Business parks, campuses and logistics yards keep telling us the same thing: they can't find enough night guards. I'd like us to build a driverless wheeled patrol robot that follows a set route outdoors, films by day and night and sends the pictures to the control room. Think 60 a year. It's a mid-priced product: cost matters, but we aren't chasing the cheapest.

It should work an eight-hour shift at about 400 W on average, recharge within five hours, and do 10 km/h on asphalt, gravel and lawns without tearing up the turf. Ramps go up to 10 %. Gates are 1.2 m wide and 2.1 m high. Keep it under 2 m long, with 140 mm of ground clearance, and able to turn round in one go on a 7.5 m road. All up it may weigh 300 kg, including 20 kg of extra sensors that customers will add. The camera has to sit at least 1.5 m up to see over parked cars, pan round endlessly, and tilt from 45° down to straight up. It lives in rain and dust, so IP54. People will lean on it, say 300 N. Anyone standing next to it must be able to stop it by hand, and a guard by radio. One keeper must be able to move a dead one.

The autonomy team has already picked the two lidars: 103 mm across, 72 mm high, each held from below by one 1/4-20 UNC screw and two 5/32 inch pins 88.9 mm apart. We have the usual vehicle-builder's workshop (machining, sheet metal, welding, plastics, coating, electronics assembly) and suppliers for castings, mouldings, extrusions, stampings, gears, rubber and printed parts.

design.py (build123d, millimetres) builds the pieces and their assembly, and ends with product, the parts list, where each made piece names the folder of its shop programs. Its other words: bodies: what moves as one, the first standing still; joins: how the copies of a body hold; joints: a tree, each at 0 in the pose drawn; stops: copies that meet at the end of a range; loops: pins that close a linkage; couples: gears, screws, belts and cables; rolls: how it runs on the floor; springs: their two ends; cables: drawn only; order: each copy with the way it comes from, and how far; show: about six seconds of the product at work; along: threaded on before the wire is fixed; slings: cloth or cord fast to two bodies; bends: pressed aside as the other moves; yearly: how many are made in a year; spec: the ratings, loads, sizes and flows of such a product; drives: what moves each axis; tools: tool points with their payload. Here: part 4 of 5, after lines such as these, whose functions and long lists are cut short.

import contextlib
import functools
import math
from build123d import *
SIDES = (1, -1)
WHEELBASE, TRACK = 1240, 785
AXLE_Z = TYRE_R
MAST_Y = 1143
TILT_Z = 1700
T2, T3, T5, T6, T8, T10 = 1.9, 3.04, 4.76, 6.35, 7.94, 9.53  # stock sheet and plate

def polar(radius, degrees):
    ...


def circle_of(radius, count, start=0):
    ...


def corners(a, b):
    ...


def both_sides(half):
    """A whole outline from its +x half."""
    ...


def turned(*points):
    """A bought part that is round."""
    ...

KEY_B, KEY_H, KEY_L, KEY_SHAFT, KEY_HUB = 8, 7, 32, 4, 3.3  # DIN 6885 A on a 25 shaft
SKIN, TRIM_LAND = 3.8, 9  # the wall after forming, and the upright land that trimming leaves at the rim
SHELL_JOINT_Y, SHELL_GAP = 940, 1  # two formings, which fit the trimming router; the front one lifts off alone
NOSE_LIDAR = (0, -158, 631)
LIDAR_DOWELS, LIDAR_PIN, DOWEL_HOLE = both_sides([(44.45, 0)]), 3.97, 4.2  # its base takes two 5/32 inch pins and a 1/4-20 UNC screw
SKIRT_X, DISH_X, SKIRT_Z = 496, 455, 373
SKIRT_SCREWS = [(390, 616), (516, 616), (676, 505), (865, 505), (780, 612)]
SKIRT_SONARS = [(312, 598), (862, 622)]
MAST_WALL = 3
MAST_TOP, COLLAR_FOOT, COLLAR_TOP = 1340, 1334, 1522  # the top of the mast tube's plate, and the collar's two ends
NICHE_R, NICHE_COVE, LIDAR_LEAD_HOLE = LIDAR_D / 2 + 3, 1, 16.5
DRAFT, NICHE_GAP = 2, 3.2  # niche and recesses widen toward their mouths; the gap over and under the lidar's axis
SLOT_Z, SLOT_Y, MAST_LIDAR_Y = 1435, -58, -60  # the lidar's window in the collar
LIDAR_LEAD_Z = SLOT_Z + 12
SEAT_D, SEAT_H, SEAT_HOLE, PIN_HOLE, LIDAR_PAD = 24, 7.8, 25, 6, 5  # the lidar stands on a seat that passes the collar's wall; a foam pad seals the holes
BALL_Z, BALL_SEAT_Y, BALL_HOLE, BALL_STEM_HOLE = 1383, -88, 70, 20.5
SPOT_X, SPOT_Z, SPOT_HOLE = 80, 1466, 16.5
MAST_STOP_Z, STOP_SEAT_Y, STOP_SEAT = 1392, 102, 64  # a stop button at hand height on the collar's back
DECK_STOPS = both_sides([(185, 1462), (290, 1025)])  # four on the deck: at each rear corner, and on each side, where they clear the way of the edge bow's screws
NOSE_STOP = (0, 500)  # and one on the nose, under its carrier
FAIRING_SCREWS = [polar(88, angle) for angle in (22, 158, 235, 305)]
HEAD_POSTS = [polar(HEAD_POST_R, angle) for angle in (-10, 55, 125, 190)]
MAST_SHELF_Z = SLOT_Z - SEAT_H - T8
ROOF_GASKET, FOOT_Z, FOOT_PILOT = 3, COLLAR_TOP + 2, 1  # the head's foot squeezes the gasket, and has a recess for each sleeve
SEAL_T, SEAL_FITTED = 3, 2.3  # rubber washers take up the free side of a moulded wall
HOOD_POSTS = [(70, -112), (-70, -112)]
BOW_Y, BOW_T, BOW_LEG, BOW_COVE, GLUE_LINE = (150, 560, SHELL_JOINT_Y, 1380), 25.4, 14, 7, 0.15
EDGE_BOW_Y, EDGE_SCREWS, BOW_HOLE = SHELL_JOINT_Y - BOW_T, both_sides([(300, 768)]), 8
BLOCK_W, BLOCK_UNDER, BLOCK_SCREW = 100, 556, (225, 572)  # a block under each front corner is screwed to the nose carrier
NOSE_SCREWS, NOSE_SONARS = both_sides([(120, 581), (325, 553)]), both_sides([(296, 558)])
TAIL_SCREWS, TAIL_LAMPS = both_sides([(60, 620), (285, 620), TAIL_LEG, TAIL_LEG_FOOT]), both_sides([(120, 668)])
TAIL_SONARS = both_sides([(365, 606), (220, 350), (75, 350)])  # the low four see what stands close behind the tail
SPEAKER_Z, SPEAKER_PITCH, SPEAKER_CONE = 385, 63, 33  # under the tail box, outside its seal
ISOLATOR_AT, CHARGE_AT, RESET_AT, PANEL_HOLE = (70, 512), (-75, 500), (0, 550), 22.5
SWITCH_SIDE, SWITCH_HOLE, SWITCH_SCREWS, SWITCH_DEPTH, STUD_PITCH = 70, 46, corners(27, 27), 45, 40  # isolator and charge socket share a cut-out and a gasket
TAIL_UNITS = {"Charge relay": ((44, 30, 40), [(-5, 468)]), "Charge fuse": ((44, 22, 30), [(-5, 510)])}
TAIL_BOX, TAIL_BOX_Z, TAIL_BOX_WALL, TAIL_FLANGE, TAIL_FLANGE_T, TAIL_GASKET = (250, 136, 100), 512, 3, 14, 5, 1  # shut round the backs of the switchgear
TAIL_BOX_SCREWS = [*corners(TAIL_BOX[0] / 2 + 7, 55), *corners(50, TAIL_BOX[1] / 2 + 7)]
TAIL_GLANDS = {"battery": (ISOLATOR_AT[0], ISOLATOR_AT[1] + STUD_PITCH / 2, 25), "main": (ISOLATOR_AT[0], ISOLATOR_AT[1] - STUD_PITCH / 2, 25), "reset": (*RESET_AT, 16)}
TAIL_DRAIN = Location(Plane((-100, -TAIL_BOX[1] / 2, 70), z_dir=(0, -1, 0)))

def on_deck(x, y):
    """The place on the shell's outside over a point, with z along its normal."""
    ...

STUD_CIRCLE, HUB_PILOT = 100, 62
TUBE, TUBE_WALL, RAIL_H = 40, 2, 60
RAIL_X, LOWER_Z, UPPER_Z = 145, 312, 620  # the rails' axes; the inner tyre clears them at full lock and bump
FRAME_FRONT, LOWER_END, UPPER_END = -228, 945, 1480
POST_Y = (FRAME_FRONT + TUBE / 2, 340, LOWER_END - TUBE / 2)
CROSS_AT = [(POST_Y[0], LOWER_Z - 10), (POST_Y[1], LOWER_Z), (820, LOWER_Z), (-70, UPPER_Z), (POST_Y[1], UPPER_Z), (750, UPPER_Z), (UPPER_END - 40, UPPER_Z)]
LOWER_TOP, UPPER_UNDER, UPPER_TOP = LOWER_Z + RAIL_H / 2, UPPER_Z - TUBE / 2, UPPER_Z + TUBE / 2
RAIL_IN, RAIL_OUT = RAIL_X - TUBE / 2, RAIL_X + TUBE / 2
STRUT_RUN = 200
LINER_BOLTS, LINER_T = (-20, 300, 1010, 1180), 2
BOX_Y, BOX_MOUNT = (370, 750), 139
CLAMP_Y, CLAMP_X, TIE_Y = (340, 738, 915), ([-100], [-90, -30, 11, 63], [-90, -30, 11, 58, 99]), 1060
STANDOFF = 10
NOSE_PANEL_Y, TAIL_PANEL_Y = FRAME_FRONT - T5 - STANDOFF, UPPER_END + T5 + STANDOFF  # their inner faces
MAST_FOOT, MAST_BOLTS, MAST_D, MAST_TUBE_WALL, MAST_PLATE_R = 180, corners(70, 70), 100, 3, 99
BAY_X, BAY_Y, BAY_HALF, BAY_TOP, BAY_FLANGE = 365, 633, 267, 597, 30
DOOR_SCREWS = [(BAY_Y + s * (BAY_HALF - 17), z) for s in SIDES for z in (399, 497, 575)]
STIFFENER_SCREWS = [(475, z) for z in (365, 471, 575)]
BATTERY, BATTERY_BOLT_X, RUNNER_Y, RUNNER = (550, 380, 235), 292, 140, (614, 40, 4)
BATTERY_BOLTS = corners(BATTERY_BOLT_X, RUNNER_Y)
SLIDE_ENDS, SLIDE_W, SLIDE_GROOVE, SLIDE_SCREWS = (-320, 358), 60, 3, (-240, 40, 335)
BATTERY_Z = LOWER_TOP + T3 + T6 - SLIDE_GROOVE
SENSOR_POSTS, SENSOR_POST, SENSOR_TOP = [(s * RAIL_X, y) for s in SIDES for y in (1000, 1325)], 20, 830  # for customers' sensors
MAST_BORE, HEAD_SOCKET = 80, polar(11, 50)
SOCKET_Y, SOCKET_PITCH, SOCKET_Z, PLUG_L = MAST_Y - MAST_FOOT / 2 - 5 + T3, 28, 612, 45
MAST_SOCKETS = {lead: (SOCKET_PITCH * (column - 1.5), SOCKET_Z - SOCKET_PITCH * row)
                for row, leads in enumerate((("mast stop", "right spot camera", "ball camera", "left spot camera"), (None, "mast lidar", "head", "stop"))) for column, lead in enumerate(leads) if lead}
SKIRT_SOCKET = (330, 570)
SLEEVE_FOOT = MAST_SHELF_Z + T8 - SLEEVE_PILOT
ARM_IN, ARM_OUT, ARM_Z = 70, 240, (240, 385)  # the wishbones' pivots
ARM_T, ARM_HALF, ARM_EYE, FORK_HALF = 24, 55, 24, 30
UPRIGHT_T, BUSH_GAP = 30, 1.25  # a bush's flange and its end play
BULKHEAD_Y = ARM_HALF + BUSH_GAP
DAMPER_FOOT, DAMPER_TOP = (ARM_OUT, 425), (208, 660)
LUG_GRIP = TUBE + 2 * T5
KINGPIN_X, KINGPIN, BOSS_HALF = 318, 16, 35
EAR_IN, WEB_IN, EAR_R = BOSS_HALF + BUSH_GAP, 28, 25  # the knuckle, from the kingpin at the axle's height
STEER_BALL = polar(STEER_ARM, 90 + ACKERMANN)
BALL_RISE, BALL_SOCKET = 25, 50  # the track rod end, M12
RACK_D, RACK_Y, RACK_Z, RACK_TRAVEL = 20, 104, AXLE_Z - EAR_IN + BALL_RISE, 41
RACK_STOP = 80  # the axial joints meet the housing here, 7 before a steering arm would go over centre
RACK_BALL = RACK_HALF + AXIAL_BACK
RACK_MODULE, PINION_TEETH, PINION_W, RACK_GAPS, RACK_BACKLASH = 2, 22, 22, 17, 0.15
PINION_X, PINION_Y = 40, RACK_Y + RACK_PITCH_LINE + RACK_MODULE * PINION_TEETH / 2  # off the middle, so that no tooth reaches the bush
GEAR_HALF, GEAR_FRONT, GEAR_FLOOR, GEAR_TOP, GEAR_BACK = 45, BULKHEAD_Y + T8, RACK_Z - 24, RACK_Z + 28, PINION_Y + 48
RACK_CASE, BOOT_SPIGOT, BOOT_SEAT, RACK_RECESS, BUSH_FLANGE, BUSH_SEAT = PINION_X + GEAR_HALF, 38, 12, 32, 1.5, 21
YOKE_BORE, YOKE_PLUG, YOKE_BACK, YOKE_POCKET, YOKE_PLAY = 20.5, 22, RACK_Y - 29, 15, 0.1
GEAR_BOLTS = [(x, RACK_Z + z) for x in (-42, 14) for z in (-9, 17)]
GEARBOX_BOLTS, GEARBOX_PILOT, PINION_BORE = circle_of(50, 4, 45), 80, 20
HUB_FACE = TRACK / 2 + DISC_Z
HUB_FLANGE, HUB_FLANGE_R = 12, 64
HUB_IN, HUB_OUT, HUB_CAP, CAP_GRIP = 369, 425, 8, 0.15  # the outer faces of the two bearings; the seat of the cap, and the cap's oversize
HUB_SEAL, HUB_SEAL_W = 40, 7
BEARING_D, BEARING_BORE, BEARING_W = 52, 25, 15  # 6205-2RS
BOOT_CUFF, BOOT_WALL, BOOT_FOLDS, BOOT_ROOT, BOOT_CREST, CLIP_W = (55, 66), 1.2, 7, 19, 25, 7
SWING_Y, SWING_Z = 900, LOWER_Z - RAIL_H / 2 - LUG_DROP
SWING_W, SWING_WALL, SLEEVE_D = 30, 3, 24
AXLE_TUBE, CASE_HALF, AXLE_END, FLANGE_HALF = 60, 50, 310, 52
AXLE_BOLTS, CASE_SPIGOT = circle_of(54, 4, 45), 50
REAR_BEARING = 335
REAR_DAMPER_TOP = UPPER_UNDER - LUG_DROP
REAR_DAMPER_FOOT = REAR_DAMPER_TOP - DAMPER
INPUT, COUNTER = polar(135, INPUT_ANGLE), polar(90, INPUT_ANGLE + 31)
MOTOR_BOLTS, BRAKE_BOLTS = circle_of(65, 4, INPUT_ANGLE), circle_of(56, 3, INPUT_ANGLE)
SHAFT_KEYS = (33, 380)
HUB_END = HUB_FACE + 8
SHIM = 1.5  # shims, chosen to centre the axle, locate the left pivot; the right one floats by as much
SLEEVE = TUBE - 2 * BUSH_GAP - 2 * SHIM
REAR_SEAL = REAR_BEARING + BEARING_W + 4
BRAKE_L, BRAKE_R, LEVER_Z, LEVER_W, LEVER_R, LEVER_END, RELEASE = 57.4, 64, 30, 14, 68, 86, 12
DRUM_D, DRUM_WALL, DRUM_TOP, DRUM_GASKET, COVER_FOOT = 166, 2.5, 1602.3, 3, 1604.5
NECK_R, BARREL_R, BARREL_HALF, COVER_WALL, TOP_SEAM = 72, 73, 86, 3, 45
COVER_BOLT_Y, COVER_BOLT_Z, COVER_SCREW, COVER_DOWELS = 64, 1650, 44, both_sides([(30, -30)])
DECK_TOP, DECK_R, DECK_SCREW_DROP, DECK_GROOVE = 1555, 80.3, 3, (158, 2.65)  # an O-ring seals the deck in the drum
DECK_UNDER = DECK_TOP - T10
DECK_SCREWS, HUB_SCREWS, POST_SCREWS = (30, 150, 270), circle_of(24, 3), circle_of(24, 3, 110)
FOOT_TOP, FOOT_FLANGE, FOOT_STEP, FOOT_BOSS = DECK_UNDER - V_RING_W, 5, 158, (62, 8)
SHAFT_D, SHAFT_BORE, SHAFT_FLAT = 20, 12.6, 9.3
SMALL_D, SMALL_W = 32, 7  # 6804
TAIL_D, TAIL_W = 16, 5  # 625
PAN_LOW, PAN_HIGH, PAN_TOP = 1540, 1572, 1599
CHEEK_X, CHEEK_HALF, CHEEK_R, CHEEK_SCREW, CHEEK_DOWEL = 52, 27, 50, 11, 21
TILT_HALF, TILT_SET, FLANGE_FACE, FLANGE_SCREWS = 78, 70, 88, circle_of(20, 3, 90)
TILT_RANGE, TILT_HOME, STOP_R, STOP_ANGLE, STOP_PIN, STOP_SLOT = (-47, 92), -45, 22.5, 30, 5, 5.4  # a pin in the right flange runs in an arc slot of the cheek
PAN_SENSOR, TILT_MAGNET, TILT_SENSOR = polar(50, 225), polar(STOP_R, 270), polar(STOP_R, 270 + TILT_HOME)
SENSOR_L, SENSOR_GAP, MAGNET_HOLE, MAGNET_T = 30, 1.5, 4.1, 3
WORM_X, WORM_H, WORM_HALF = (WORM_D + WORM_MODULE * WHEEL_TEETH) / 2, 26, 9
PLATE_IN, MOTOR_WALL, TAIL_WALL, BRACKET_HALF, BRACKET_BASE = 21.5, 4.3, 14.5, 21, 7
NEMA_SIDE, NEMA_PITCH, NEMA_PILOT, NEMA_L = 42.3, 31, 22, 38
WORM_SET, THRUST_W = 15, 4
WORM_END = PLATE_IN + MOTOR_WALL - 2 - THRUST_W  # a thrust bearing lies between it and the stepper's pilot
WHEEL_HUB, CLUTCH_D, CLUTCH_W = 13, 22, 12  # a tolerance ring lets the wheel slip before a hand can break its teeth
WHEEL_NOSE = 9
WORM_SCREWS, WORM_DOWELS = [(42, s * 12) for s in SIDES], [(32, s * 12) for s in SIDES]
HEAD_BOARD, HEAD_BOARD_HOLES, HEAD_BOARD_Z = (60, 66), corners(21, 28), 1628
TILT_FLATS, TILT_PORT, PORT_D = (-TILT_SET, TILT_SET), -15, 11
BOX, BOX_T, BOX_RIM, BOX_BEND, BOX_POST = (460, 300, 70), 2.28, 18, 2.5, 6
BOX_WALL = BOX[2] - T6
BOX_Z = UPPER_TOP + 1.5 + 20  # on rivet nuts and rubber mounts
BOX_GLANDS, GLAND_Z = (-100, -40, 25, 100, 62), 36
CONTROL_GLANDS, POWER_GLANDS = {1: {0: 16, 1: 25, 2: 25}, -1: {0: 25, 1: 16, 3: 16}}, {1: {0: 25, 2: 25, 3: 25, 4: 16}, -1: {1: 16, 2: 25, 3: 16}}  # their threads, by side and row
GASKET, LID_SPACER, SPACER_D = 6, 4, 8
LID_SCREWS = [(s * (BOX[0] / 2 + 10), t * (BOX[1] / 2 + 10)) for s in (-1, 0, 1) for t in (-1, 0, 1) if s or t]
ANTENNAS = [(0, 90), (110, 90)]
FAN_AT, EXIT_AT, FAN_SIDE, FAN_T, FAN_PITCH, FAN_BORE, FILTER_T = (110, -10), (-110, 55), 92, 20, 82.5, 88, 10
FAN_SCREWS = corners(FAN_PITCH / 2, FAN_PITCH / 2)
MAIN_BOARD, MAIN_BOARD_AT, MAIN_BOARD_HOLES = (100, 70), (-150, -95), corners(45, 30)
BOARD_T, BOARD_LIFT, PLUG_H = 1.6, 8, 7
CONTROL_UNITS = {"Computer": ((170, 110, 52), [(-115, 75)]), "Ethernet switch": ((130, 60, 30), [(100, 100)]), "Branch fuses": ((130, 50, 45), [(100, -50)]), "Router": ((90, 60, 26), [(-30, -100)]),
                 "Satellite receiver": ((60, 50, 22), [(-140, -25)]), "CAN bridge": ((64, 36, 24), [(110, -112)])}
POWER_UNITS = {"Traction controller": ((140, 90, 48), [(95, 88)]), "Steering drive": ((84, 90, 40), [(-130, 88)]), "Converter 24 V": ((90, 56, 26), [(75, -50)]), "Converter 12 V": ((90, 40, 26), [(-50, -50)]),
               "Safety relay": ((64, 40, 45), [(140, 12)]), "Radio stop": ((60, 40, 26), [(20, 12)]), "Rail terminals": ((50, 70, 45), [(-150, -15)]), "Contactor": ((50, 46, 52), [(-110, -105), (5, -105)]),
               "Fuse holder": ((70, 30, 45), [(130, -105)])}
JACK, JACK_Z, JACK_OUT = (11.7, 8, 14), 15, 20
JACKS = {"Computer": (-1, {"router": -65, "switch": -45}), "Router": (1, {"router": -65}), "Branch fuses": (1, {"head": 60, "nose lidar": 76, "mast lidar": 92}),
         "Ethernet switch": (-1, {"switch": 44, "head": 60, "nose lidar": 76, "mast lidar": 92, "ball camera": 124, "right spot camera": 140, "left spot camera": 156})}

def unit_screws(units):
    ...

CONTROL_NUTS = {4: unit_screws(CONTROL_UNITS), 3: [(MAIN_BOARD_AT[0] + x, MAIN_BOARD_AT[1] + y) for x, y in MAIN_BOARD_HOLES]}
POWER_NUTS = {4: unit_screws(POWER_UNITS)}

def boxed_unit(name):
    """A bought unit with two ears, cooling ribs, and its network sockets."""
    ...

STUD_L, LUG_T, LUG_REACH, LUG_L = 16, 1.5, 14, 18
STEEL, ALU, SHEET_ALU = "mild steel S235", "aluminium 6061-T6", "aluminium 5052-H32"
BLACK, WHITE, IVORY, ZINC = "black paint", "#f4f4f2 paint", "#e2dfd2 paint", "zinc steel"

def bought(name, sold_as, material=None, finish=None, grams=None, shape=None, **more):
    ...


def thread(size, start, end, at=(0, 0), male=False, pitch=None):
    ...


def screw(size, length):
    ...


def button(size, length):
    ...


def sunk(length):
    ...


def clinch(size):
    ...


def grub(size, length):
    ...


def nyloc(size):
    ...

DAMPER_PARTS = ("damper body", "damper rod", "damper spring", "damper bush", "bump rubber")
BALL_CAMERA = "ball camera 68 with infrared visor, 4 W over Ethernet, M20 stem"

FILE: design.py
bought("Ball camera", BALL_CAMERA, "aluminium", WHITE, 240, threads=[thread(20, 0, -12, male=True)])
bought("Ball visor", BALL_CAMERA, "PC", "black plastic", 15)
bought("Spot camera", "bullet camera M16, 1 W over Ethernet", "aluminium", BLACK, 25, lambda: turned((0, -18), (8, -18), (8, 0), (9.5, 0), (9.5, 2), (5, 3), (0, 3)), threads=[thread(16, 0, -18, male=True, pitch=1)])
bought("Sonar", "ultrasonic sensor M20, 12 V, IP67", "PA6", "black plastic", 22, lambda: turned((0, -26), (10, -26), (10, 0), (11.5, 0), (11, 2), (0, 2)), threads=[thread(20, 0, -26, male=True)])
bought("Antenna", "puck antenna for satellite, cellular and radio, M16 stem", "ABS", "black plastic", 70, lambda: turned((0, -12), (8, -12), (8, 0), (30, 0), (30, 10), (24, 16), (0, 16)), threads=[thread(16, 0, -12, male=True, pitch=1)])
bought("Fan", "axial fan 92 x 92 x 20, 24 V 2 W, 80 m3/h", "PBT-GF30", "black plastic", 75)
bought("Air filter", "filter guard for a 92 mm fan, with mat and seal, IP54", "ABS", "black plastic", 35)
M22 = [thread(22, 0, -14, male=True, pitch=1.5)]
bought("Stop button", "emergency stop button 22 mm, 40 mm head, twist release, 2 NC, sealed front and back to IP67, with a moulded lead", "PA6", "red plastic", 60, lambda: turned((0, -47), (11, -47), (11, 0), (14.75, 0), (14.75, 11), (10, 11), (10, 20), (20, 20), (20, 33), (14, 39), (0, 39)), threads=M22)
bought("Tail lamp", "LED pilot lamp 22 mm, 24 V, red, potted with its lead, IP67", "PC", "red plastic", 20, lambda: turned((0, -30), (11, -30), (11, 0), (14.5, 0), (14.5, 5), (10, 10), (0, 10)), threads=M22)
bought("Reset button", "push button 22 mm, flush, 1 NO, IP67", "PA6", "blue plastic", 30, lambda: turned((0, -43), (11, -43), (11, 0), (14.75, 0), (14.75, 10), (0, 10)), threads=M22)
bought("Isolator", "two-pole battery isolator switch 60 V 100 A, 70 x 70, four M8 studs, IP66 in front", "PA6", "red plastic", 380,
       threads=[*[thread(4, 0, -10, hole) for hole in SWITCH_SCREWS], *[thread(8, -SWITCH_DEPTH, -SWITCH_DEPTH - STUD_L, stud, male=True) for stud in corners(STUD_PITCH / 2, STUD_PITCH / 2)]])
bought("Cable lug", "tubular cable lug 6 mm2 for M8, angled 90 degrees, tinned, with its sleeve", "copper", "nickel", 6)
bought("Breather", "breather drain plug M16 x 1.5 with seal and locknut, IP66", "PA6", "black plastic", 5, lambda: turned((0, -9), (8, -9), (8, 0), (10.5, 0), (10.5, 6), (8, 8), (0, 8)), threads=[thread(16, 0, -9, male=True, pitch=1.5)])
bought("Charge socket", "flanged charging socket 60 V 50 A with cap, IP67, two pilot contacts that make last, and a plug switch of 2 NC", "PA6", "black plastic", 170)
bought("Speaker", "loudspeaker 78 x 78, 4 ohm, 10 W, sealed front and back to IP65, with a potted lead", ZINC, BLACK, 190)
bought("Battery", "lithium iron phosphate battery 51.2 V 80 Ah, IP65, with protection board, thermistors, and a 60 A fuse at its plug", STEEL, "dark grey paint", 42000)

for label, sold_as, finish, grams in (
        ("Computer", "fanless computer with video recorder and audio amplifier, 24 V 60 W", BLACK, 1500), ("Ethernet switch", "Ethernet switch, 8 ports, 4 with current-limited PoE, 24 V 5 W", "blue paint", 450), ("Router", "cellular router, 12 V 6 W", BLACK, 260),
        ("Satellite receiver", "RTK satellite receiver with inertial unit, 12 V 2 W", "aluminium", 110), ("Traction controller", "brushless motor controller 48 V 80 A, CAN, with precharge and brake output", "aluminium", 1100),
        ("Steering drive", "servo amplifier 48 V 30 A peak, CAN, with 20 A input fuse", BLACK, 450), ("Converter 24 V", "DC converter 48 V to 24 V, 360 W", "aluminium", 340), ("Converter 12 V", "DC converter 48 V to 12 V, 120 W", "aluminium", 220),
        ("Safety relay", "two-channel safety relay 24 V with monitored reset and watchdog input", "yellow plastic", 180), ("Contactor", "contactor 100 A, 24 V coil", "black plastic", 300), ("Fuse holder", "fuse holder with slow fuses 50 A and 15 A, 80 V, and minus post", "black plastic", 90),
        ("Radio stop", "radio emergency stop receiver, 24 V, two safety contacts that open when its signal is lost", "yellow plastic", 150), ("Rail terminals", "terminal block for the 24 V and 12 V rails and CAN, with fuses of 10 A, 7.5 A, 2 A and 1 A", "light grey plastic", 110),
        ("Branch fuses", "terminal block with branch fuses of 4 A, 2 A and 1 A, terminals for two CAN buses and three RJ45 break-outs", "light grey plastic", 240),
        ("CAN bridge", "filtering CAN bridge, two isolated buses, each with its 120 ohm, 24 V 1 W", "blue paint", 90),
        ("Charge relay", "sealed DC relay 60 V 50 A, normally open, 12 V coil", "black plastic", 110), ("Charge fuse", "fuse holder with a slow fuse 35 A, 80 V", "black plastic", 40)):
    bought(label, sold_as, "aluminium", finish, grams, functools.partial(boxed_unit, label))


# ---- Where every copy stands, in the order of assembly
# Screws without a lock nut are set in thread-locker. The head covers' seam, the tilt flanges, the sunshields' sides, the wiper motor
# and the screws and pins through box floors, tail panel, pan deck and case backs are bedded in silicone sealant. Neither is drawn
X, Y, Z = Vector(1, 0, 0), Vector(0, 1, 0), Vector(0, 0, 1)
HERE = Location()
SIDE_NAME = {1: "left", -1: "right"}
PLACES, BODIES, JOINS, STEPS, KEPT = {}, {"frame": []}, [], [[]], {}


def at(point, z=Z, x=None):
    """A place with its z axis along z, and its x axis along x."""
    z = Vector(z).normalized()
    return Location(Plane(origin=point, x_dir=x or (X if abs(z.X) < 1e-6 else Z.cross(z)), z_dir=z))


def axis_of(place):
    return Plane(place).z_dir


def coming(way, travel):
    """How a step comes in: straight from a direction, or along a list of moves."""
    return {"path": [list(move) for move in way]} if isinstance(way, list) else {"from": list(way.normalized()), "travel": travel}


def copy_of(piece, place, body):
    PLACES.setdefault(piece, []).append(place)
    name = f"{piece}-{len(PLACES[piece])}"
    BODIES.setdefault(body, []).append(name)
    return name


def join(name, **joins):
    for kind, others in joins.items():
        JOINS.extend([name, other, kind] for other in ([others] if isinstance(others, str) else others))


def put(piece, place, body="frame", way=None, travel=60, also=None, **joins):
    """One copy; it comes along its own z unless way says otherwise."""
    name = copy_of(piece, place, body)
    STEPS[-1].append({"put": [name], **coming(way or axis_of(place), travel), **(also or {})})
    join(name, **joins)
    return name


def put_unit(parts, way, travel=60):
    """The parts of one bought unit, each (piece, place, body)."""
    names = [copy_of(*part) for part in parts]
    STEPS[-1].append({"put": names, **coming(way, travel)})
    return names


@contextlib.contextmanager
def group(name, way, travel=100, also=None):
    STEPS.append([])
    yield
    steps = STEPS.pop()
    STEPS[-1] += [{"group": name, "steps": steps}, {"put": ["@" + name], **coming(way, travel), **(also or {})}]


def bearing(number, place, shaft_body, housing_body, housing, way):
    inner, outer = put_unit([(f"Bearing {number} inner ring", place, shaft_body), (f"Bearing {number} outer ring", place, housing_body)], way, 40)
    join(outer, press=housing)
    return inner


def bushes(piece, host, body, middle, axis, half):
    return [put(piece, at(Vector(middle) + axis * s * half, axis * s), body, travel=30, press=host) for s in SIDES]


def pin(piece, middle, head_side, grip, body, nut_from=None):
    put(piece, at(Vector(middle) + head_side * grip / 2, head_side), body, travel=grip + 25)
    for part, lift in (("Pin washer", 0), (nyloc(8), 4)):
        put(part, at(Vector(middle) - head_side * (grip / 2 + lift), -head_side), body, nut_from and [-head_side * (17 - lift), nut_from], 25)


def panel_part(piece, point, out, thick, size):
    name = put(piece, at(point, out, -X if out == Y else None), travel=70)
    put(f"Panel nut M{size}", at(Vector(point) - out * thick, -out))
    return name


def through_moulding(seat, size, wall, way=None):
    """The rubber washer and the nut behind a moulded wall, whose outside is seat."""
    for part, lift in ((f"Sealing washer M{size}", SEAL_FITTED - SEAL_T), (f"Panel nut M{size}", SEAL_FITTED)):
        put(part, seat * at((0, 0, -wall - lift), -Z), way=way)


def studs(axle, body):
    for x, y in circle_of(STUD_CIRCLE / 2, 4):
        put("Wheel stud", axle * at((x, y, HUB_FACE - HUB_FLANGE), -Z), body)


def build_frame():
    """MIG-welded in a fixture, then powder-coated."""
    low = [put("Lower rail", at((RAIL_X, FRAME_FRONT, LOWER_Z), Y, X), way=Z)]
    between = [put("Cross tube", at((-RAIL_IN, y, z), X, Y), way=-X, weld=low) for y, z in CROSS_AT[:3]]
    between += [put("Bulkhead", at((0, y, 0), -Y, X), way=-X, weld=low) for y in (-BULKHEAD_Y, BULKHEAD_Y + T8)]
    low.append(put("Lower rail", at((-RAIL_X, FRAME_FRONT, LOWER_Z), Y, X), way=-X, weld=between))
    floor = put("Bay floor", at((0, BAY_Y, LOWER_TOP)), weld=low)
    walls = {s: put("Bay wall", at((0, BAY_Y - s * BAY_HALF, LOWER_TOP + T3), Z, X * s), weld=floor) for s in SIDES}
    posts = {s: [put("Post", at((s * RAIL_X, y, LOWER_TOP)), weld=rail) for y in POST_Y] for s, rail in zip(SIDES, low)}
    brace = put("Cross tube", at((-RAIL_IN, POST_Y[2], UPPER_UNDER - TUBE / 2), X, Y), way=Z, weld=[posts[s][2] for s in SIDES])
    high = [put("Upper rail", at((RAIL_X, 0, UPPER_Z), Y, X), way=Z, weld=posts[1])]
    between = [put("Cross tube", at((-RAIL_IN, y, z), X, Y), way=Z, weld=high) for y, z in CROSS_AT[3:]]
    high.append(put("Upper rail", at((-RAIL_X, 0, UPPER_Z), Y, X), way=Z, weld=posts[-1] + between))
    for s, lower, upper in zip(SIDES, low, high):
        put("Strut", at((s * RAIL_X, LOWER_END, UPPER_UNDER - STRUT_RUN), Y + Z, X), way=X * s, weld=[posts[s][2], upper])
        for y in BOW_Y + LINER_BOLTS:
            put("Crush sleeve", at((s * RAIL_IN, y, UPPER_Z), X * s), weld=upper)
        for x in (s * RAIL_X + TUBE / 2, s * RAIL_X - TUBE / 2 - T5):
            put("Pivot lug", at((x, SWING_Y, SWING_Z), X, Y), way=-Z, travel=90, weld=lower)
            put("Pivot lug", at((x, WHEELBASE, REAR_DAMPER_TOP), X, Y), way=-Z, travel=90, weld=upper)
    for y in (-TUBE / 2, TUBE / 2 + T5):
        put("Damper tower", at((0, y, 0), -Y, X), way=Z, weld=high)
    put("Nose carrier", at((0, FRAME_FRONT, 0), -Y, X), weld=[posts[1][0], posts[-1][0]])
    eye = put("Tow eye", at((-T8 / 2, 0, 0), X, Y), way=Y, weld=between[-1])
    put("Tail carrier", at((0, UPPER_END + T5, 0), -Y, X), way=Y, travel=90, weld=[*high, eye])
    put("Lidar shelf", at((0, 0, NOSE_LIDAR[2] - T3)), weld=[*high, between[0]])
    seat = put("Mast seat", at((0, MAST_Y, UPPER_TOP)), weld=high)
    put("Socket plate", at((0, SOCKET_Y, 0), -Y, X), way=-Z, weld=seat)
    for x, y in SENSOR_POSTS:
        put("Sensor post", Pos(x, y, UPPER_TOP), weld=high[x < 0])
    for s, upper in zip(SIDES, high):
        for y, z in DOOR_SCREWS:
            put(clinch(5), at((s * (BAY_X - T2), y, z), X * -s), travel=15, press=walls[1 if y < BAY_Y else -1])
        for y in [y + t * BOX_MOUNT for y in BOX_Y for t in SIDES]:
            put("Rivet nut", at((s * RAIL_X, y, UPPER_TOP)), crimp=upper)  # upset with its mandrel
    for tube, top, y, places in zip([*between[1:3], brace], (UPPER_TOP, UPPER_TOP, UPPER_UNDER), CLAMP_Y, CLAMP_X):
        for x in places:
            put("Cable clamp", Pos(x, y, top), glue=tube)
    for s, rail in zip(SIDES, low):
        for y, out in ((FRAME_FRONT, -Y), (LOWER_END, Y)):
            put("Rail plug", at((s * RAIL_X, y, LOWER_Z), out), travel=30, press=rail)


def fit_liners():
    for s in SIDES:
        for piece, bolts in (("Front liner", LINER_BOLTS[:2]), ("Rear liner", LINER_BOLTS[2:])):
            put(piece, at((RAIL_OUT if s > 0 else -RAIL_OUT - LINER_T, 0, 0), X, Y), way=X * s, travel=260 if piece == "Rear liner" else 60)
            for y in bolts:
                put(button(6, 50), at((s * (RAIL_OUT + LINER_T), y, UPPER_Z), X * s))
                put(nyloc(6), at((s * RAIL_IN, y, UPPER_Z), X * -s), travel=20)


def damper(name, end, foot, top, pin_axis, way):
    line = (Vector(top) - Vector(foot)).normalized()
    place = at(foot, line, pin_axis.cross(line))
    KEPT[name] = (place, put_unit([(f"{end} {part}", place, name if part in ("damper body", "damper spring") else name + " rod") for part in DAMPER_PARTS], way, 300))


def build_rear_axle():
    middle = at((0, WHEELBASE, AXLE_Z), X, Y)
    axles = {s: at((0, WHEELBASE, AXLE_Z), X * s, Y) for s in SIDES}
    with group("rear axle", [-Z * 30, Y * 650]):
        put_unit([("Gear case", middle, "swing arm"), ("Differential cage", middle, "differential"), *[("Side gear", axles[s], SIDE_NAME[s] + " rear wheel") for s in SIDES],
                  ("Countershaft", middle * Pos(*COUNTER), "countershaft"), ("Input shaft", middle * Pos(*INPUT), "motor rotor")], Z)
        motor, brake = middle * Pos(*INPUT, CASE_HALF), middle * at((*INPUT, -CASE_HALF), -Z, X)
        put_unit([("Motor housing", motor, "swing arm"), ("Motor stator", motor, "swing arm"), ("Motor rotor", motor, "motor rotor")], X)
        for x, y in MOTOR_BOLTS:
            put(screw(8, 25), motor * Pos(x, y, 12), "swing arm", travel=200)
        put_unit([("Brake body", brake, "swing arm"), ("Brake disc", brake, "motor rotor"), ("Brake lever", brake, "brake release"), ("Brake switch", brake, "swing arm")], -X)
        for x, y in BRAKE_BOLTS:
            put(screw(6, 70), brake * Pos(x, -y, BRAKE_L), "swing arm", travel=80)
        for s, axle in axles.items():
            wheel = SIDE_NAME[s] + " rear wheel"
            with group(SIDE_NAME[s] + " trailing arm", X * s, 250):
                tube = put("Axle tube", axle * Pos(0, 0, CASE_HALF + T8), "swing arm")
                arm = put("Trailing arm", at((s * RAIL_X, SWING_Y, SWING_Z), Y, X), "swing arm", -Y, weld=tube)
                for t in SIDES:
                    put("Arm gusset", axle * Pos(0, 0, RAIL_X + t * (SWING_W + T3) / 2 - T3 / 2), "swing arm", X * s * t, 160, weld=[tube, arm])
                put("Axle flange", axle * Pos(0, 0, CASE_HALF), "swing arm", X * -s, weld=tube)
                housing = put("Bearing housing", axle, "swing arm", weld=tube)
                sleeve = put("Arm sleeve", at((s * RAIL_X - SLEEVE / 2, SWING_Y, SWING_Z), X), "swing arm", weld=arm)
                block = put("Damper block", at((s * RAIL_X, WHEELBASE, REAR_DAMPER_FOOT)), "swing arm", weld=tube)
                bushes("Pivot bush", sleeve, "swing arm", (s * RAIL_X, SWING_Y, SWING_Z), X, SLEEVE / 2)
                bushes("Pivot bush", block, "swing arm", (s * RAIL_X, WHEELBASE, REAR_DAMPER_FOOT), X, UPRIGHT_T / 2)
                put("Motor cable tie" if s > 0 else "Brake cable tie", at((s * RAIL_X, TIE_Y, SWING_Z), Y * -s, X * s), "swing arm", Z, tie=arm)
                inner = bearing(6205, axle * Pos(0, 0, REAR_BEARING), wheel, "swing arm", housing, X * s)
                put("Circlip", axle * Pos(0, 0, REAR_BEARING + BEARING_W), "swing arm", snap=housing)
                put("Shaft seal", axle * at((0, 0, REAR_SEAL + HUB_SEAL_W), -Z), "swing arm", X * s, press=housing)
                shaft = put("Half shaft", axle, wheel, X * -s, 420, press=inner)
                for z in SHAFT_KEYS:
                    put("Key", axle * at((BEARING_BORE / 2 - KEY_SHAFT, 0, z), X, Z), wheel, press=shaft)
                with group(wheel + " hub", X * s):
                    put("Rear hub", axle, wheel)
                    studs(axle, wheel)
                put("Hub washer", axle * Pos(0, 0, HUB_END), wheel)
                put(nyloc(16), axle * Pos(0, 0, HUB_END + 5), wheel)
            for x, y in AXLE_BOLTS:
                put(screw(8, 20), axle * Pos(x, y, CASE_HALF + T8), "swing arm", travel=40)
    for x in (RAIL_IN, RAIL_OUT - SHIM):
        put("Shim", at((x, SWING_Y, SWING_Z), X), way=-Z)
    for s in SIDES:
        pin("Short pin", (s * RAIL_X, SWING_Y, SWING_Z), X * -s, LUG_GRIP, "frame")
        name = SIDE_NAME[s] + " rear damper"
        foot, top = (s * RAIL_X, WHEELBASE, REAR_DAMPER_FOOT), (s * RAIL_X, WHEELBASE, REAR_DAMPER_TOP)
        damper(name, "Rear", foot, top, X, [-Y * 45, X * s * 250])
        pin("Short pin", foot, X * s, LUG_GRIP, name, -Y * 200)
        pin("Short pin", top, X * s, LUG_GRIP, "frame")


def fit_wishbones(s):
    for level, z in zip(("lower", "upper"), ARM_Z):
        body = f"{SIDE_NAME[s]} {level} wishbone"
        with group(body, X * s, 330):
            bushes("Pivot bush", put("Wishbone", at((s * ARM_IN, 0, z), Z, X * s), body), body, (s * ARM_IN, 0, z), Y, ARM_HALF)
        pin("Long pin", (s * ARM_IN, 0, z), -Y, 2 * (BULKHEAD_Y + T8), "frame")


def build_steering():
    with group("steering gear", Z, 480):
        housing = put("Steering housing", HERE)
        put("Rack bush", at((BUSH_FLANGE - RACK_STOP, RACK_Y, RACK_Z), -X), travel=45, press=housing)
        put("Rack", at((0, RACK_Y, RACK_Z), X, -Z), "rack", travel=230)
        gear = at((PINION_X, PINION_Y, GEAR_TOP), Z, -Y)
        with group("steering drive", Z):
            output = put_unit([("Steering gearbox", gear, "frame"), ("Steering output", gear, "pinion"), ("Steering servo", gear, "frame"), ("Steering rotor", gear, "steering rotor")], Z)[1]
            put("Pinion", at((PINION_X, PINION_Y, RACK_Z - PINION_W / 2), Z, -Y), "pinion", -Z, glue=output)  # keyed, and held up by retaining compound
        for x, y in GEARBOX_BOLTS:
            put(screw(6, 18), gear * Pos(x, y, 10), travel=260)
        put("Rack yoke", at((PINION_X, YOKE_BACK, RACK_Z), Y, X), way=-Y)
        put("Yoke spring", at((PINION_X, YOKE_BACK - YOKE_PLAY, RACK_Z), Y), way=-Y)
        put("Yoke plug", at((PINION_X, YOKE_BACK - YOKE_PLAY - 10, RACK_Z), -Y))
    for x, z in GEAR_BOLTS:
        put(screw(8, 20), at((x, BULKHEAD_Y, z), -Y), travel=30)
    for s, side in SIDE_NAME.items():
        (inner, outer), out, rod = tie_ends(s), X * s, side + " tie rod"
        along = (outer - inner).normalized()
        put_unit([("Inner ball socket", at(inner, out), "rack"), ("Inner ball stud", at(inner, along), rod)], out)
        with group(rod, along, 120):
            put("Tie rod", at(inner, along), rod)
            with group(side + " boot", -along):
                boot = put("Rack boot", at(inner, out, -Y))
                put("Large boot clip", at((s * (RACK_CASE + 3), RACK_Y, RACK_Z), out, Z * -s), way=-out, clamp=boot)
                put("Small boot clip", at(inner + along * (BOOT_CUFF[0] + 2), along, Z * -s), rod, clamp=boot)
        put("Jam nut", at(outer - along * BALL_SOCKET, -along), rod, along)
        put_unit([("Outer ball socket", at(outer, Z, -along), rod), ("Outer ball stud", at(outer), side + " knuckle")], along)


def build_front_corner(s):
    side, out = SIDE_NAME[s], X * s
    upright, knuckle, wheel = side + " upright", side + " knuckle", side + " front wheel"
    axle, king = at((0, 0, AXLE_Z), out, Y), Vector(s * KINGPIN_X, 0, AXLE_Z)
    with group(side + " hub carrier", [-Z * 32, out * 200]):
        block = put("Upright", at((0, 0, 0), Y * -s, out), upright)
        for z in (*ARM_Z, DAMPER_FOOT[1]):
            bushes("Pivot bush", block, upright, (s * ARM_OUT, 0, z), Y, UPRIGHT_T / 2)
        bushes("Kingpin bush", block, upright, king, Z, BOSS_HALF)
        with group(knuckle, out):
            clevis = put(knuckle.capitalize(), at(king), knuckle)
            put("Spindle", axle, knuckle, weld=clevis)
        put("Kingpin", at(king + Z * (EAR_IN + T8)), knuckle, travel=120)
        put("Washer M12", at(king - Z * (EAR_IN + T8), -Z), knuckle)
        put(nyloc(12), at(king - Z * (EAR_IN + T8 + 2.5), -Z), knuckle)
        with group(wheel + " hub", out):
            hub = put("Front hub", axle, wheel)
            studs(axle, wheel)
            bearing(6205, axle * Pos(0, 0, HUB_IN), knuckle, wheel, hub, -out)
            put("Shaft seal", axle * Pos(0, 0, HUB_IN - HUB_SEAL_W - 1), wheel, -out, press=hub)
            put("Hub spacer", axle * Pos(0, 0, HUB_IN + BEARING_W), knuckle)
            bearing(6205, axle * Pos(0, 0, HUB_OUT - BEARING_W), knuckle, wheel, hub, out)
        put("Hub washer", axle * Pos(0, 0, HUB_OUT), knuckle)
        put(nyloc(16), axle * Pos(0, 0, HUB_OUT + 5), knuckle)
        put("Hub cap", axle * Pos(0, 0, HUB_OUT + HUB_CAP), wheel, press=hub)
    for level, z in zip(("lower", "upper"), ARM_Z):
        pin("Fork pin", (s * ARM_OUT, 0, z), -Y, 2 * FORK_HALF, f"{side} {level} wishbone")
    foot, top = (s * DAMPER_FOOT[0], 0, DAMPER_FOOT[1]), (s * DAMPER_TOP[0], 0, DAMPER_TOP[1])
    damper(side + " front damper", "Front", foot, top, Y, out)
    pin("Short pin", foot, Y, LUG_GRIP, side + " front damper")
    pin("Short pin", top, Y, LUG_GRIP, "frame")
    put(nyloc(12), at(tie_ends(s)[1] - Z * (BALL_RISE + T8), -Z), knuckle)


def tie_ends(s):
    return Vector(s * RACK_BALL, RACK_Y, RACK_Z), Vector(s * (KINGPIN_X + STEER_BALL[0]), STEER_BALL[1], RACK_Z)


def mount_board(piece, base, holes, body):
    for x, y in holes:
        put("Board standoff", base * Pos(x, y), body, travel=15)
    put(piece, base * Pos(0, 0, BOARD_LIFT), body, travel=80)
    for x, y in holes:
        put(button(3, 6), base * Pos(x, y, BOARD_LIFT + BOARD_T), body, travel=15)


def fit_gland(size, seat, wall):
    put(f"Cable gland M{size}", seat)
    put(f"Gland nut M{size}", seat * at((0, 0, -wall), -Z))


def jack(unit, lead, out=JACK_OUT):
    """In the control box, the point that far before a network socket."""
    ((_, width, _), ((_, y),)), (side, jacks) = CONTROL_UNITS[unit], JACKS[unit]
    return jacks[lead], y + side * (width / 2 + out), BOX_T + JACK_Z


def build_electrics():
    for seat, wall in [*[(mast_socket(lead), T3) for lead in MAST_SOCKETS], *[(skirt_socket(s), T2) for s in SIDES]]:
        put("Cable socket", seat, travel=25)
        put("Panel nut M16", seat * at((0, 0, -wall), -Z), travel=20)
    for s in SIDES:
        put("Battery slide", Pos(0, BAY_Y + s * RUNNER_Y, LOWER_TOP + T3), travel=30)
        for x in SLIDE_SCREWS:
            put(sunk(8), Pos(x, BAY_Y + s * RUNNER_Y, BATTERY_Z), travel=30)
    put("Battery", at((0, BAY_Y, BATTERY_Z)), way=X, travel=700)
    for x, y in BATTERY_BOLTS:
        put(screw(8, 25), at((x, BAY_Y + y, BATTERY_Z + RUNNER[2])), travel=30)
        put(nyloc(8), at((x, BAY_Y + y, LOWER_TOP), -Z))
    for piece, units, nuts, glands, middle in (("Control box", CONTROL_UNITS, CONTROL_NUTS, CONTROL_GLANDS, BOX_Y[0]), ("Power box", POWER_UNITS, POWER_NUTS, POWER_GLANDS, BOX_Y[1])):
        box = Pos(0, middle, BOX_Z)
        for x, y in corners(RAIL_X, BOX_MOUNT):
            put("Rubber mount", box * Pos(x, y, -20))
        with group(piece.lower(), Z):
            tub = put(piece, box)
            posts = [put("Box post", box * Pos(x, y), weld=tub) for x, y in corners((BOX[0] - BOX_POST) / 2, (BOX[1] - BOX_POST) / 2)]  # TIG, tight all round
            put("Box rim", box * Pos(0, 0, BOX_WALL), weld=[tub, *posts])
            for size, places in nuts.items():
                for place in places:
                    put(clinch(size), box * at((*place, 0), -Z), travel=15, press=tub)
            for s in SIDES:
                for row, size in glands[s].items():
                    fit_gland(size, box * at((s * BOX[0] / 2, BOX_GLANDS[row], GLAND_Z), X * s), BOX_T)
            fitted = {name: [put(name, box * Pos(x, y, BOX_T), travel=90) for x, y in places] for name, (_, places) in units.items()}
            for x, y in unit_screws(units):
                put(screw(4, 8), box * Pos(x, y, BOX_T + 3), travel=90)
            if units is CONTROL_UNITS:
                mount_board("Vehicle board", box * Pos(*MAIN_BOARD_AT, BOX_T), MAIN_BOARD_HOLES, "frame")
                for name, (side, jacks) in JACKS.items():
                    for lead in jacks:
                        put("Network plug", box * at(jack(name, lead, 0), Y * side, X * -side), travel=20, snap=fitted[name])
        for x, y in corners(RAIL_X, BOX_MOUNT):
            put(screw(6, 8), box * Pos(x, y, BOX_T), travel=90)
        put("Lid gasket", box * Pos(0, 0, BOX[2]))
        for x, y in LID_SCREWS:
            put("Lid spacer", box * Pos(x, y, BOX[2]), travel=15)
        top = BOX_Z + BOX[2] + LID_SPACER + T3
        with group(piece.lower() + " lid", Z):
            put("Box lid", box * Pos(0, 0, BOX[2] + LID_SPACER))
            for x, y in ANTENNAS:
                panel_part("Antenna", (x, middle + y, top), Z, T3, 16)
            put("Fan", Pos(FAN_AT[0], middle + FAN_AT[1], top - T3 - FAN_T), way=-Z)
            for (x, y), under, length in ((FAN_AT, T3 + FAN_T, 40), (EXIT_AT, T3, 20)):
                put("Air filter", Pos(x, middle + y, top))
                for u, v in FAN_SCREWS:
                    put(screw(4, length), at((x + u, middle + y + v, top - under), -Z))
                    put(nyloc(4), Pos(x + u, middle + y + v, top + FILTER_T))
        for x, y in LID_SCREWS:
            put(button(4, 16), at((x, middle + y, top)))


def lidar(point, floor, way, pin, fastener):
    foot = Pos(*point)
    put_unit([("Lidar base", foot, "frame"), ("Lidar window", foot, "frame")], way, 120)
    with group(pin.lower() + "s", -Z, 35):
        bar = put("Pin bar", foot * Pos(0, 0, -floor - T6))
        for x, y in LIDAR_DOWELS:
            put(pin, foot * at((x, y, 5.5), -Z), way=Z, press=bar)
    put(fastener, foot * at((0, 0, -floor - T6), -Z), travel=35)


def bond_bow(name, skin, inserts):
    with group(name.lower(), -Z, 300):
        rib = put(name, HERE, glue=skin)  # with methacrylate, in a fixture
        for place in inserts:
            put("Insert M6", place, press=rib)  # melted in


def bow_screws(y, x):
    return [at((s * x, y, UPPER_Z), X * s) for s in SIDES]


def fit_rear_shell():
    with group("rear shell", Z, 1000):
        skin = put("Rear shell", HERE)
        for name, y in zip(("Joint bow", "Rear bow"), BOW_Y[2:]):
            bond_bow(name, skin, bow_screws(y, RAIL_IN - 0.3))
        for seat in [on_deck(*stop) for stop in DECK_STOPS]:
            put("Sealing washer M22", seat * Pos(0, 0, SEAL_FITTED - SEAL_T))
            put("Stop button", seat * Pos(0, 0, SEAL_FITTED))
            through_moulding(seat, 22, SKIN)
    for y in BOW_Y[2:]:
        for place in bow_screws(y, RAIL_OUT):
            put(screw(6, 50), place)


def fit_front_shell():
    """Four screws hold its bows to the rails; two at the nose and two at its rear edge are reached through the wheel arches."""
    with group("front shell", Z, 300):
        skin = put("Front shell", HERE)
        for name, y in zip(("Front bow", "Middle bow"), BOW_Y):
            bond_bow(name, skin, bow_screws(y, RAIL_IN - 0.3))
        bond_bow("Edge bow", skin, [at((x, EDGE_BOW_Y + BOW_T / 2, z), Y) for x, z in EDGE_SCREWS])
        for side in SIDE_NAME.values():
            put(side.capitalize() + " nose block", HERE, way=-Z, travel=100, glue=skin)
    for y in BOW_Y[:2]:
        for place in bow_screws(y, RAIL_OUT):
            put(screw(6, 50), place)
    for y, places in ((FRAME_FRONT + BOW_T, both_sides([BLOCK_SCREW])), (SHELL_JOINT_Y + BOW_T / 2, EDGE_SCREWS)):
        for x, z in places:
            put("Large washer", at((x, y, z), Y), travel=15)
            put(screw(6, 35), at((x, y + 1.6, z), Y), travel=40)


def lead_plug(seat):
    put("Cable plug", seat * Pos(0, 0, 4), travel=20)


def mast_socket(lead):
    x, z = MAST_SOCKETS[lead]
    return at((x, SOCKET_Y, z), Y)


def skirt_socket(s):
    """On the battery bay: in the right front wheel arch, and in the left rear one."""
    return at((s * SKIRT_SOCKET[0], BAY_Y + s * BAY_HALF, SKIRT_SOCKET[1]), Y * s)


def close_body():
    """Skirts and front shell go on last: with them off, the boxes and the steering gear lie open, and the battery's doors too."""
    fit_front_shell()
    for s in SIDES:
        with group(SIDE_NAME[s] + " skirt", X * s):
            put(SIDE_NAME[s].capitalize() + " skirt", HERE, way=X * s)
            for y, z in SKIRT_SONARS:
                panel_part("Sonar", (s * DISH_X, y, z), X * s, SKIN, 20)
        for y, z in SKIRT_SCREWS:
            put(button(5, 12), at((s * DISH_X, y, z), X * s))
        lead_plug(skirt_socket(s))


SQUEEZED = 0.8 * TAIL_GASKET
# On the isolator: the side and height of each stud, and the ways that its lugs point. The lower two are the load's, and take the charging leads too
LUGS = {(1, 1): [-X], (-1, 1): [X], (1, -1): [-X, -Z], (-1, -1): [X, Z]}


def behind_tail(x, z, depth=0):
    return Vector(x, TAIL_PANEL_Y - depth, z)


def on_stud(s, t, layer):
    return behind_tail(ISOLATOR_AT[0] + s * STUD_PITCH / 2, ISOLATOR_AT[1] + t * STUD_PITCH / 2, SQUEEZED + SWITCH_DEPTH + layer * LUG_T)


def fit_switchgear():
    """All of it is fixed and wired on the panel; the tail box only covers it."""
    outside = lambda x, z, lift=0: at(behind_tail(x, z, -T3 - lift), Y, X)
    inside = lambda x, z, lift=0: at(behind_tail(x, z, lift), -Y, X)
    put("Switch gasket", inside(*ISOLATOR_AT))
    put("Isolator", outside(*ISOLATOR_AT, -T3 - SQUEEZED), way=-Y)
    put("Switch gasket", outside(*CHARGE_AT))
    put("Charge socket", outside(*CHARGE_AT, SQUEEZED))
    for u, v in SWITCH_SCREWS:
        put(button(4, 12), outside(ISOLATOR_AT[0] + u, ISOLATOR_AT[1] + v))
        put(button(4, 16), outside(CHARGE_AT[0] + u, CHARGE_AT[1] + v, SQUEEZED + 4))
        put(nyloc(4), inside(CHARGE_AT[0] + u, CHARGE_AT[1] + v))
    for stud, ways in LUGS.items():
        for layer, way in enumerate(ways):
            put("Cable lug", at(on_stud(*stud, layer), -Y, way))
        put(nyloc(8), at(on_stud(*stud, len(ways)), -Y))
    put("Sealing washer M22", outside(*RESET_AT, SEAL_FITTED - SEAL_T))
    put("Reset button", outside(*RESET_AT, SEAL_FITTED))
    put("Panel nut M22", inside(*RESET_AT))
    for name, (_, places) in TAIL_UNITS.items():
        put(name, inside(*places[0]))
    put("Speaker", outside(0, SPEAKER_Z, -T3), way=-Y)
    for places, thick in ((unit_screws(TAIL_UNITS), 3), ([(x, SPEAKER_Z + z) for x, z in corners(SPEAKER_PITCH / 2, SPEAKER_PITCH / 2)], 2)):
        for x, z in places:
            put(button(4, 12), outside(x, z))
            put(nyloc(4), inside(x, z, thick))
    panel = inside(0, TAIL_BOX_Z)
    put("Tail gasket", panel, travel=90)
    with group("tail box", -Y):
        box = panel * Pos(0, 0, SQUEEZED)
        put("Tail box", box)
        for x, z, size in TAIL_GLANDS.values():
            fit_gland(size, box * Pos(x, z - TAIL_BOX_Z, TAIL_BOX[2]), TAIL_BOX_WALL)
        put("Breather", box * TAIL_DRAIN)
        put("Gland nut M16", box * TAIL_DRAIN * at((0, 0, -TAIL_BOX_WALL), -Z))
    for x, y in TAIL_BOX_SCREWS:
        put(button(4, 16), panel * at((x, y, -T3), -Z))
        put(nyloc(4), panel * Pos(x, y, SQUEEZED + TAIL_FLANGE_T))

def build_body():
    mast = Pos(0, MAST_Y)
    with group("mast", Z):
        tube = put("Mast tube", mast * Pos(0, 0, UPPER_TOP + 2 * T10))
        put("Mast foot", mast * Pos(0, 0, UPPER_TOP + T10), way=-Z, weld=tube)  # TIG
        put("Mast plate", mast * Pos(0, 0, MAST_TOP - T10), weld=tube)
        for x, y in HEAD_POSTS:
            put("Head post", mast * Pos(x, y, MAST_TOP))
            put("Pin washer", mast * at((x, y, MAST_TOP - T10), -Z))
            put(screw(8, 25), mast * at((x, y, MAST_TOP - T10 - 4), -Z))
    for x, y in MAST_BOLTS:
        put("Washer M10", mast * Pos(x, y, UPPER_TOP + 2 * T10))
        put(screw(10, 35), mast * Pos(x, y, UPPER_TOP + 2 * T10 + 2))
        put(nyloc(10), mast * at((x, y, UPPER_TOP), -Z), way=[-Z * 70, Y * 450])
    lidar(NOSE_LIDAR, T3, Z, "Lidar pin", "Nose lidar screw")
    with group("lidar hood", Z):
        hood = put("Lidar hood", HERE)
        for x, y in HOOD_POSTS:
            put("Insert M4", at((x, y, NOSE_LIDAR[2]), -Z), press=hood)  # melted in
    for x, y in HOOD_POSTS:
        put(screw(4, 8), at((x, y, NOSE_LIDAR[2] - T3), -Z), travel=30)
    fit_rear_shell()
    for s in SIDES:
        out = X * s
        with group(SIDE_NAME[s] + " door", out, 200):
            put("Bay door", at((BAY_X if s > 0 else -BAY_X - T2, 0, 0), X, Y))
            put("Door stiffener", at((BAY_X - T5 if s > 0 else -BAY_X, 0, 0), X, Y), way=-out)
            for y, z in STIFFENER_SCREWS:
                put(button(5, 8), at((s * (BAY_X + T2), y, z), out))
            for y, z in SKIRT_SCREWS:
                put("Skirt pillar", at((s * (BAY_X + T2), y, z), out))
                put(button(5, 10), at((s * BAY_X, y, z), -out))
        for y, z in DOOR_SCREWS:
            put(button(5, 8), at((s * (BAY_X + T2), y, z), out))
    for piece, face, out, screws, sonars in (("Nose panel", NOSE_PANEL_Y - T3, -Y, NOSE_SCREWS, NOSE_SONARS), ("Tail panel", TAIL_PANEL_Y + T3, Y, TAIL_SCREWS, TAIL_SONARS)):
        for x, z in screws:
            put("Panel standoff", at(Vector(x, face, z) - out * (T3 + STANDOFF), out))
        with group(piece.lower(), out, 160):
            put(piece, HERE if out == -Y else at((0, face, 0), -Y, X), way=out)
            for x, z in sonars:
                panel_part("Sonar", (x, face, z), out, T3, 20)
            if out == Y:
                for x, z in TAIL_LAMPS:
                    panel_part("Tail lamp", (x, face, z), out, T3, 22)
                fit_switchgear()
            else:
                seat = at((NOSE_STOP[0], face, NOSE_STOP[1]), out)
                put("Sealing washer M22", seat * Pos(0, 0, SEAL_FITTED - SEAL_T))
                put("Stop button", seat * Pos(0, 0, SEAL_FITTED))
                put("Panel nut M22", seat * at((0, 0, -T3), -Z))
        for x, z in screws:
            put(button(5, 8), at((x, face, z), out))
    fairing = put("Mast fairing", mast, travel=760)
    for x, y in FAIRING_SCREWS:
        put(button(5, 12), mast * Pos(x, y, MAST_TOP + MAST_WALL))
    put("Collar seal", mast, travel=200, glue=fairing)
    with group("collar", Z, 200):
        collar = put("Mast collar", mast)
        for s in SIDES:
            seat = mast * at((s * SPOT_X, SLOT_Y, SPOT_Z), -Y)
            put("Spot camera", seat)
            through_moulding(seat, 16, MAST_WALL, [Y * 30, -Z * 150])
        with group("shelf", -Z, 200):
            put("Mast shelf", mast * Pos(0, 0, MAST_SHELF_Z))
            for x, y in HEAD_POSTS:
                put("Post sleeve", mast * Pos(x, y, SLEEVE_FOOT))
        axis = mast * Pos(0, MAST_LIDAR_Y)
        put("Lidar seat", axis * Pos(0, 0, SLOT_Z - SEAT_H), way=[Z * 12, -Y * 80])
        put("Lidar pad", axis * Pos(0, 0, SLOT_Z - NICHE_GAP / 2 - LIDAR_PAD / 2), way=[Z * 12, -Y * 80])
        lidar((0, MAST_Y + MAST_LIDAR_Y, SLOT_Z), SEAT_H + T8, -Y, "Long lidar pin", "Mast lidar screw")
        put("Lidar grommet", axis * at((0, NICHE_R - 1, LIDAR_LEAD_Z), Y), way=[Y * 20, -Z * 150], press=collar)
        ball, stop = mast * at((0, BALL_SEAT_Y, BALL_Z), -Y, X), mast * at((0, STOP_SEAT_Y, MAST_STOP_Z), Y)
        camera, visor = put_unit([("Ball camera", ball, "frame"), ("Ball visor", ball, "frame")], -Y)
        join(visor, glue=camera)  # the camera is sold with its visor on
        through_moulding(ball, 20, MAST_WALL, [Y * 30, -Z * 80])
        put("Stop button", stop)
        through_moulding(stop, 22, MAST_WALL, [-Y * 55, -Z * 80])
    put("Roof gasket", mast * Pos(0, 0, COLLAR_TOP))


def worm_set(face, worm_body, carrier):
    """Stepper, worm and tail bearing in their bracket, slid into mesh, screwed and dowelled; face is the wheel's axis on the plate that carries them."""
    along = Plane(face).y_dir
    on_axis = lambda y, z: face * at((WORM_X, y, WORM_H), z, X)
    motor = on_axis(PLATE_IN + MOTOR_WALL, -Y)
    with group(worm_body + " set", Plane(face).x_dir):
        put("Worm bracket", face, "pan")
        with group(worm_body + " motor", along):
            KEPT[worm_body] = put_unit([("Stepper", motor, "pan"), ("Stepper rotor", motor, worm_body)], along)
            put_unit([("Thrust bearing shaft ring", on_axis(WORM_END, Y), worm_body), ("Thrust bearing housing ring", on_axis(WORM_END + THRUST_W / 2, Y), "pan")], -along)
            put("Worm", on_axis(0, Y), worm_body, -along)
        for x, y in corners(NEMA_PITCH / 2, NEMA_PITCH / 2):
            put(button(3, 8), motor * Pos(x, y, MOTOR_WALL), "pan", travel=15)
        put_unit([(f"Bearing 625 {part} ring", on_axis(-PLATE_IN, -Y), body) for part, body in (("inner", worm_body), ("outer", "pan"))], -along, 20)
        put("Worm adjuster", on_axis(-PLATE_IN - TAIL_W, -Y), "pan", travel=20)
        put(grub(3, 3), face * at((WORM_X + 5, WORM_SET, WORM_H), X), worm_body)  # last, so that the stepper's own bearings take no thrust
    screw_and_dowel(face, WORM_SCREWS, WORM_DOWELS, carrier)


def screw_and_dowel(face, screws, dowels, plate):
    """From the back of a plate that lies under face. Of each pair of pins one is round; the other has its lands across their line, and only keeps the piece from turning."""
    for x, y in screws:
        put(screw(4, 16), face * at((x, y, -T10), -Z), "pan")
    for x, y in dowels:
        put("Dowel" if y > 0 else "Diamond pin", face * at((x, y, 6), -Z), "pan", press=plate)


def home_sensor(face, point, tip, thick):
    """Through a plate that lies under face, with its tip that far under face."""
    put("Home sensor", face * Pos(*point, -tip), "pan", travel=40)
    put("Sensor nut", face * Pos(*point), "pan", travel=30)
    put("Sensor nut", face * at((*point, -thick), -Z), "pan", travel=30)


def worm_wheel(face, body, way):
    place = face * at((0, 0, WORM_H), Z, Y)
    with group(body + " worm wheel", way):
        wheel = put("Worm wheel", place, body)
        return put("Tolerance ring", place * Pos(0, 0, WHEEL_HUB - CLUTCH_W - 0.5), body, press=wheel)


def build_head():
    """It is built, sealed and tried on the bench, and goes onto the mast as one; its lead drops down the mast, and is plugged in under it."""
    mast = Pos(0, MAST_Y)
    with group("head", Z):
        build_axes(mast)
        fit_cameras(mast)
        put("Pan seal", mast * Pos(0, 0, FOOT_TOP), "pan", -Z, press="Pan hub-1")
        with group("head foot", -Z):
            foot = put("Head foot", mast)
            put("Magnet", mast * Pos(*PAN_SENSOR, FOOT_TOP - MAGNET_T), glue=foot)
            socket = mast * at((*HEAD_SOCKET, FOOT_Z - FOOT_BOSS[1]), -Z)
            put("Head socket", socket)
        for x, y in POST_SCREWS:
            put(screw(4, 20), mast * at((x, y, FOOT_Z - FOOT_BOSS[1]), -Z))
        put("Head plug", socket * Pos(0, 0, 4))
    for x, y in HEAD_POSTS:
        put(screw(6, 20), mast * Pos(x, y, FOOT_Z + FOOT_FLANGE), travel=30)
    put("Lead plug", mast * Pos(0, 0, UPPER_TOP + T10 - 10), way=-Z, press="Mast seat-1")
    for lead in MAST_SOCKETS:
        lead_plug(mast_socket(lead))


def build_axes(mast):
    pan_face, tilt_face = mast * Pos(0, 0, DECK_TOP), mast * at((CHEEK_X, 0, TILT_Z), -X, Y)
    axles = {s: mast * at((0, 0, TILT_Z), X * s, Y * s) for s in SIDES}
    hub = put("Pan hub", mast, "pan")
    bearing(6804, mast * Pos(0, 0, PAN_LOW), "frame", "pan", hub, -Z)
    put("Pan spacer", mast * Pos(0, 0, PAN_LOW + SMALL_W))
    bearing(6804, mast * Pos(0, 0, PAN_HIGH - SMALL_W), "frame", "pan", hub, Z)
    deck = put("Pan deck", pan_face, "pan")
    for x, y in HUB_SCREWS:
        put(sunk(16), pan_face * Pos(x, y), "pan")
    post = put("Pan post", mast, way=-Z, travel=80)
    join(worm_wheel(pan_face, "frame", Z), press=post)
    put("Panel nut M20", pan_face * Pos(0, 0, WORM_H + WHEEL_HUB))  # it only takes out the end play
    ring_place = mast * Pos(0, 0, PAN_TOP)
    join(put_unit([("Slip ring stator", ring_place, "frame"), ("Slip ring rotor", ring_place, "pan")], Z)[0], glue=post)
    worm_set(pan_face, "pan worm", deck)
    home_sensor(pan_face, PAN_SENSOR, DECK_TOP - FOOT_TOP - SENSOR_GAP, T10)
    with group("tilt frame", Z):
        shaft = put("Tilt shaft", mast * at((0, 0, TILT_Z), X, -Z), "tilt")
        put("Cable bush", mast * at((TILT_PORT, -5.5, TILT_Z), -Y), "tilt", glue=shaft)
        join(worm_wheel(tilt_face, "tilt", X), press=shaft)
        put("Tilt spacer", axles[1] * Pos(0, 0, CHEEK_X - WORM_H + WHEEL_NOSE), "tilt")
        cheeks = {}
        for s, axle in axles.items():
            with group(SIDE_NAME[s] + " cheek", X * s):
                cheeks[s] = put("Cheek", axle * Pos(0, 0, CHEEK_X), "pan")
                bearing(6804, axle * Pos(0, 0, CHEEK_X + T10 - SMALL_W), "tilt", "pan", cheeks[s], X * s)
                for x, y in COVER_DOWELS:
                    put("Dowel", axle * Pos(x, y, CHEEK_X + T10 - 6), "pan", press=cheeks[s])
                if s < 0:
                    mount_board("Head board", mast * at((-CHEEK_X, 0, HEAD_BOARD_Z), X, Y), HEAD_BOARD_HOLES, "pan")
                    home_sensor(mast * at((-CHEEK_X, 0, TILT_Z), X, Y), (-TILT_SENSOR[0], TILT_SENSOR[1]), TILT_HALF - CHEEK_X - SENSOR_GAP, T10)
        worm_set(tilt_face, "tilt worm", cheeks[1])
    screw_and_dowel(pan_face, corners(CHEEK_X + T10 / 2, CHEEK_SCREW), corners(CHEEK_X + T10 / 2, CHEEK_DOWEL), deck)
    put("Deck O-ring", mast * Pos(0, 0, DECK_UNDER + 1.2 + DECK_GROOVE[1] / 2), "pan", -Z, 25)
    drum = put("Drum", mast, "pan", travel=240)
    put("Drum gasket", mast * Pos(0, 0, DRUM_TOP), "pan", travel=170, glue=drum)
    for angle in DECK_SCREWS:
        put(sunk(8), pan_face * at((*polar(DRUM_D / 2, angle), -DECK_SCREW_DROP), (*polar(1, angle), 0)), "pan")
    for s, axle in axles.items():
        with group(SIDE_NAME[s] + " tilt flange", X * s):
            flange = put("Tilt flange", axle, "tilt")
            if s < 0:
                put("Magnet", axle * at((*TILT_MAGNET, TILT_HALF + MAGNET_T), -Z), "tilt", travel=30, glue=flange)
                put("Stop pin", axle * at((*polar(STOP_R, STOP_ANGLE), FLANGE_FACE - 0.5), -Z), "tilt", press=flange)
        put(grub(4, 5), axle * at((0, SHAFT_FLAT + 5, TILT_SET), Y), "tilt")
    for s, axle in axles.items():
        with group(SIDE_NAME[s] + " head cover", X * s, 110):
            cover = put("Head cover", mast * at((0, 0, 0), Z, X * s), "pan")
            put("Insert M4", mast * at((0, s * COVER_BOLT_Y, COVER_BOLT_Z), X * -s), "pan", press=cover)  # melted in
            put("Tilt seal", axle * at((0, 0, BARREL_HALF), -Z), "pan", X * s, press=cover)
        put(screw(4, 25), axle * Pos(0, COVER_SCREW, BARREL_HALF - 7), "pan")
    for s in SIDES:
        put(screw(4, 14), mast * at((s * 8, -s * COVER_BOLT_Y, COVER_BOLT_Z), X * s), "pan", travel=100)
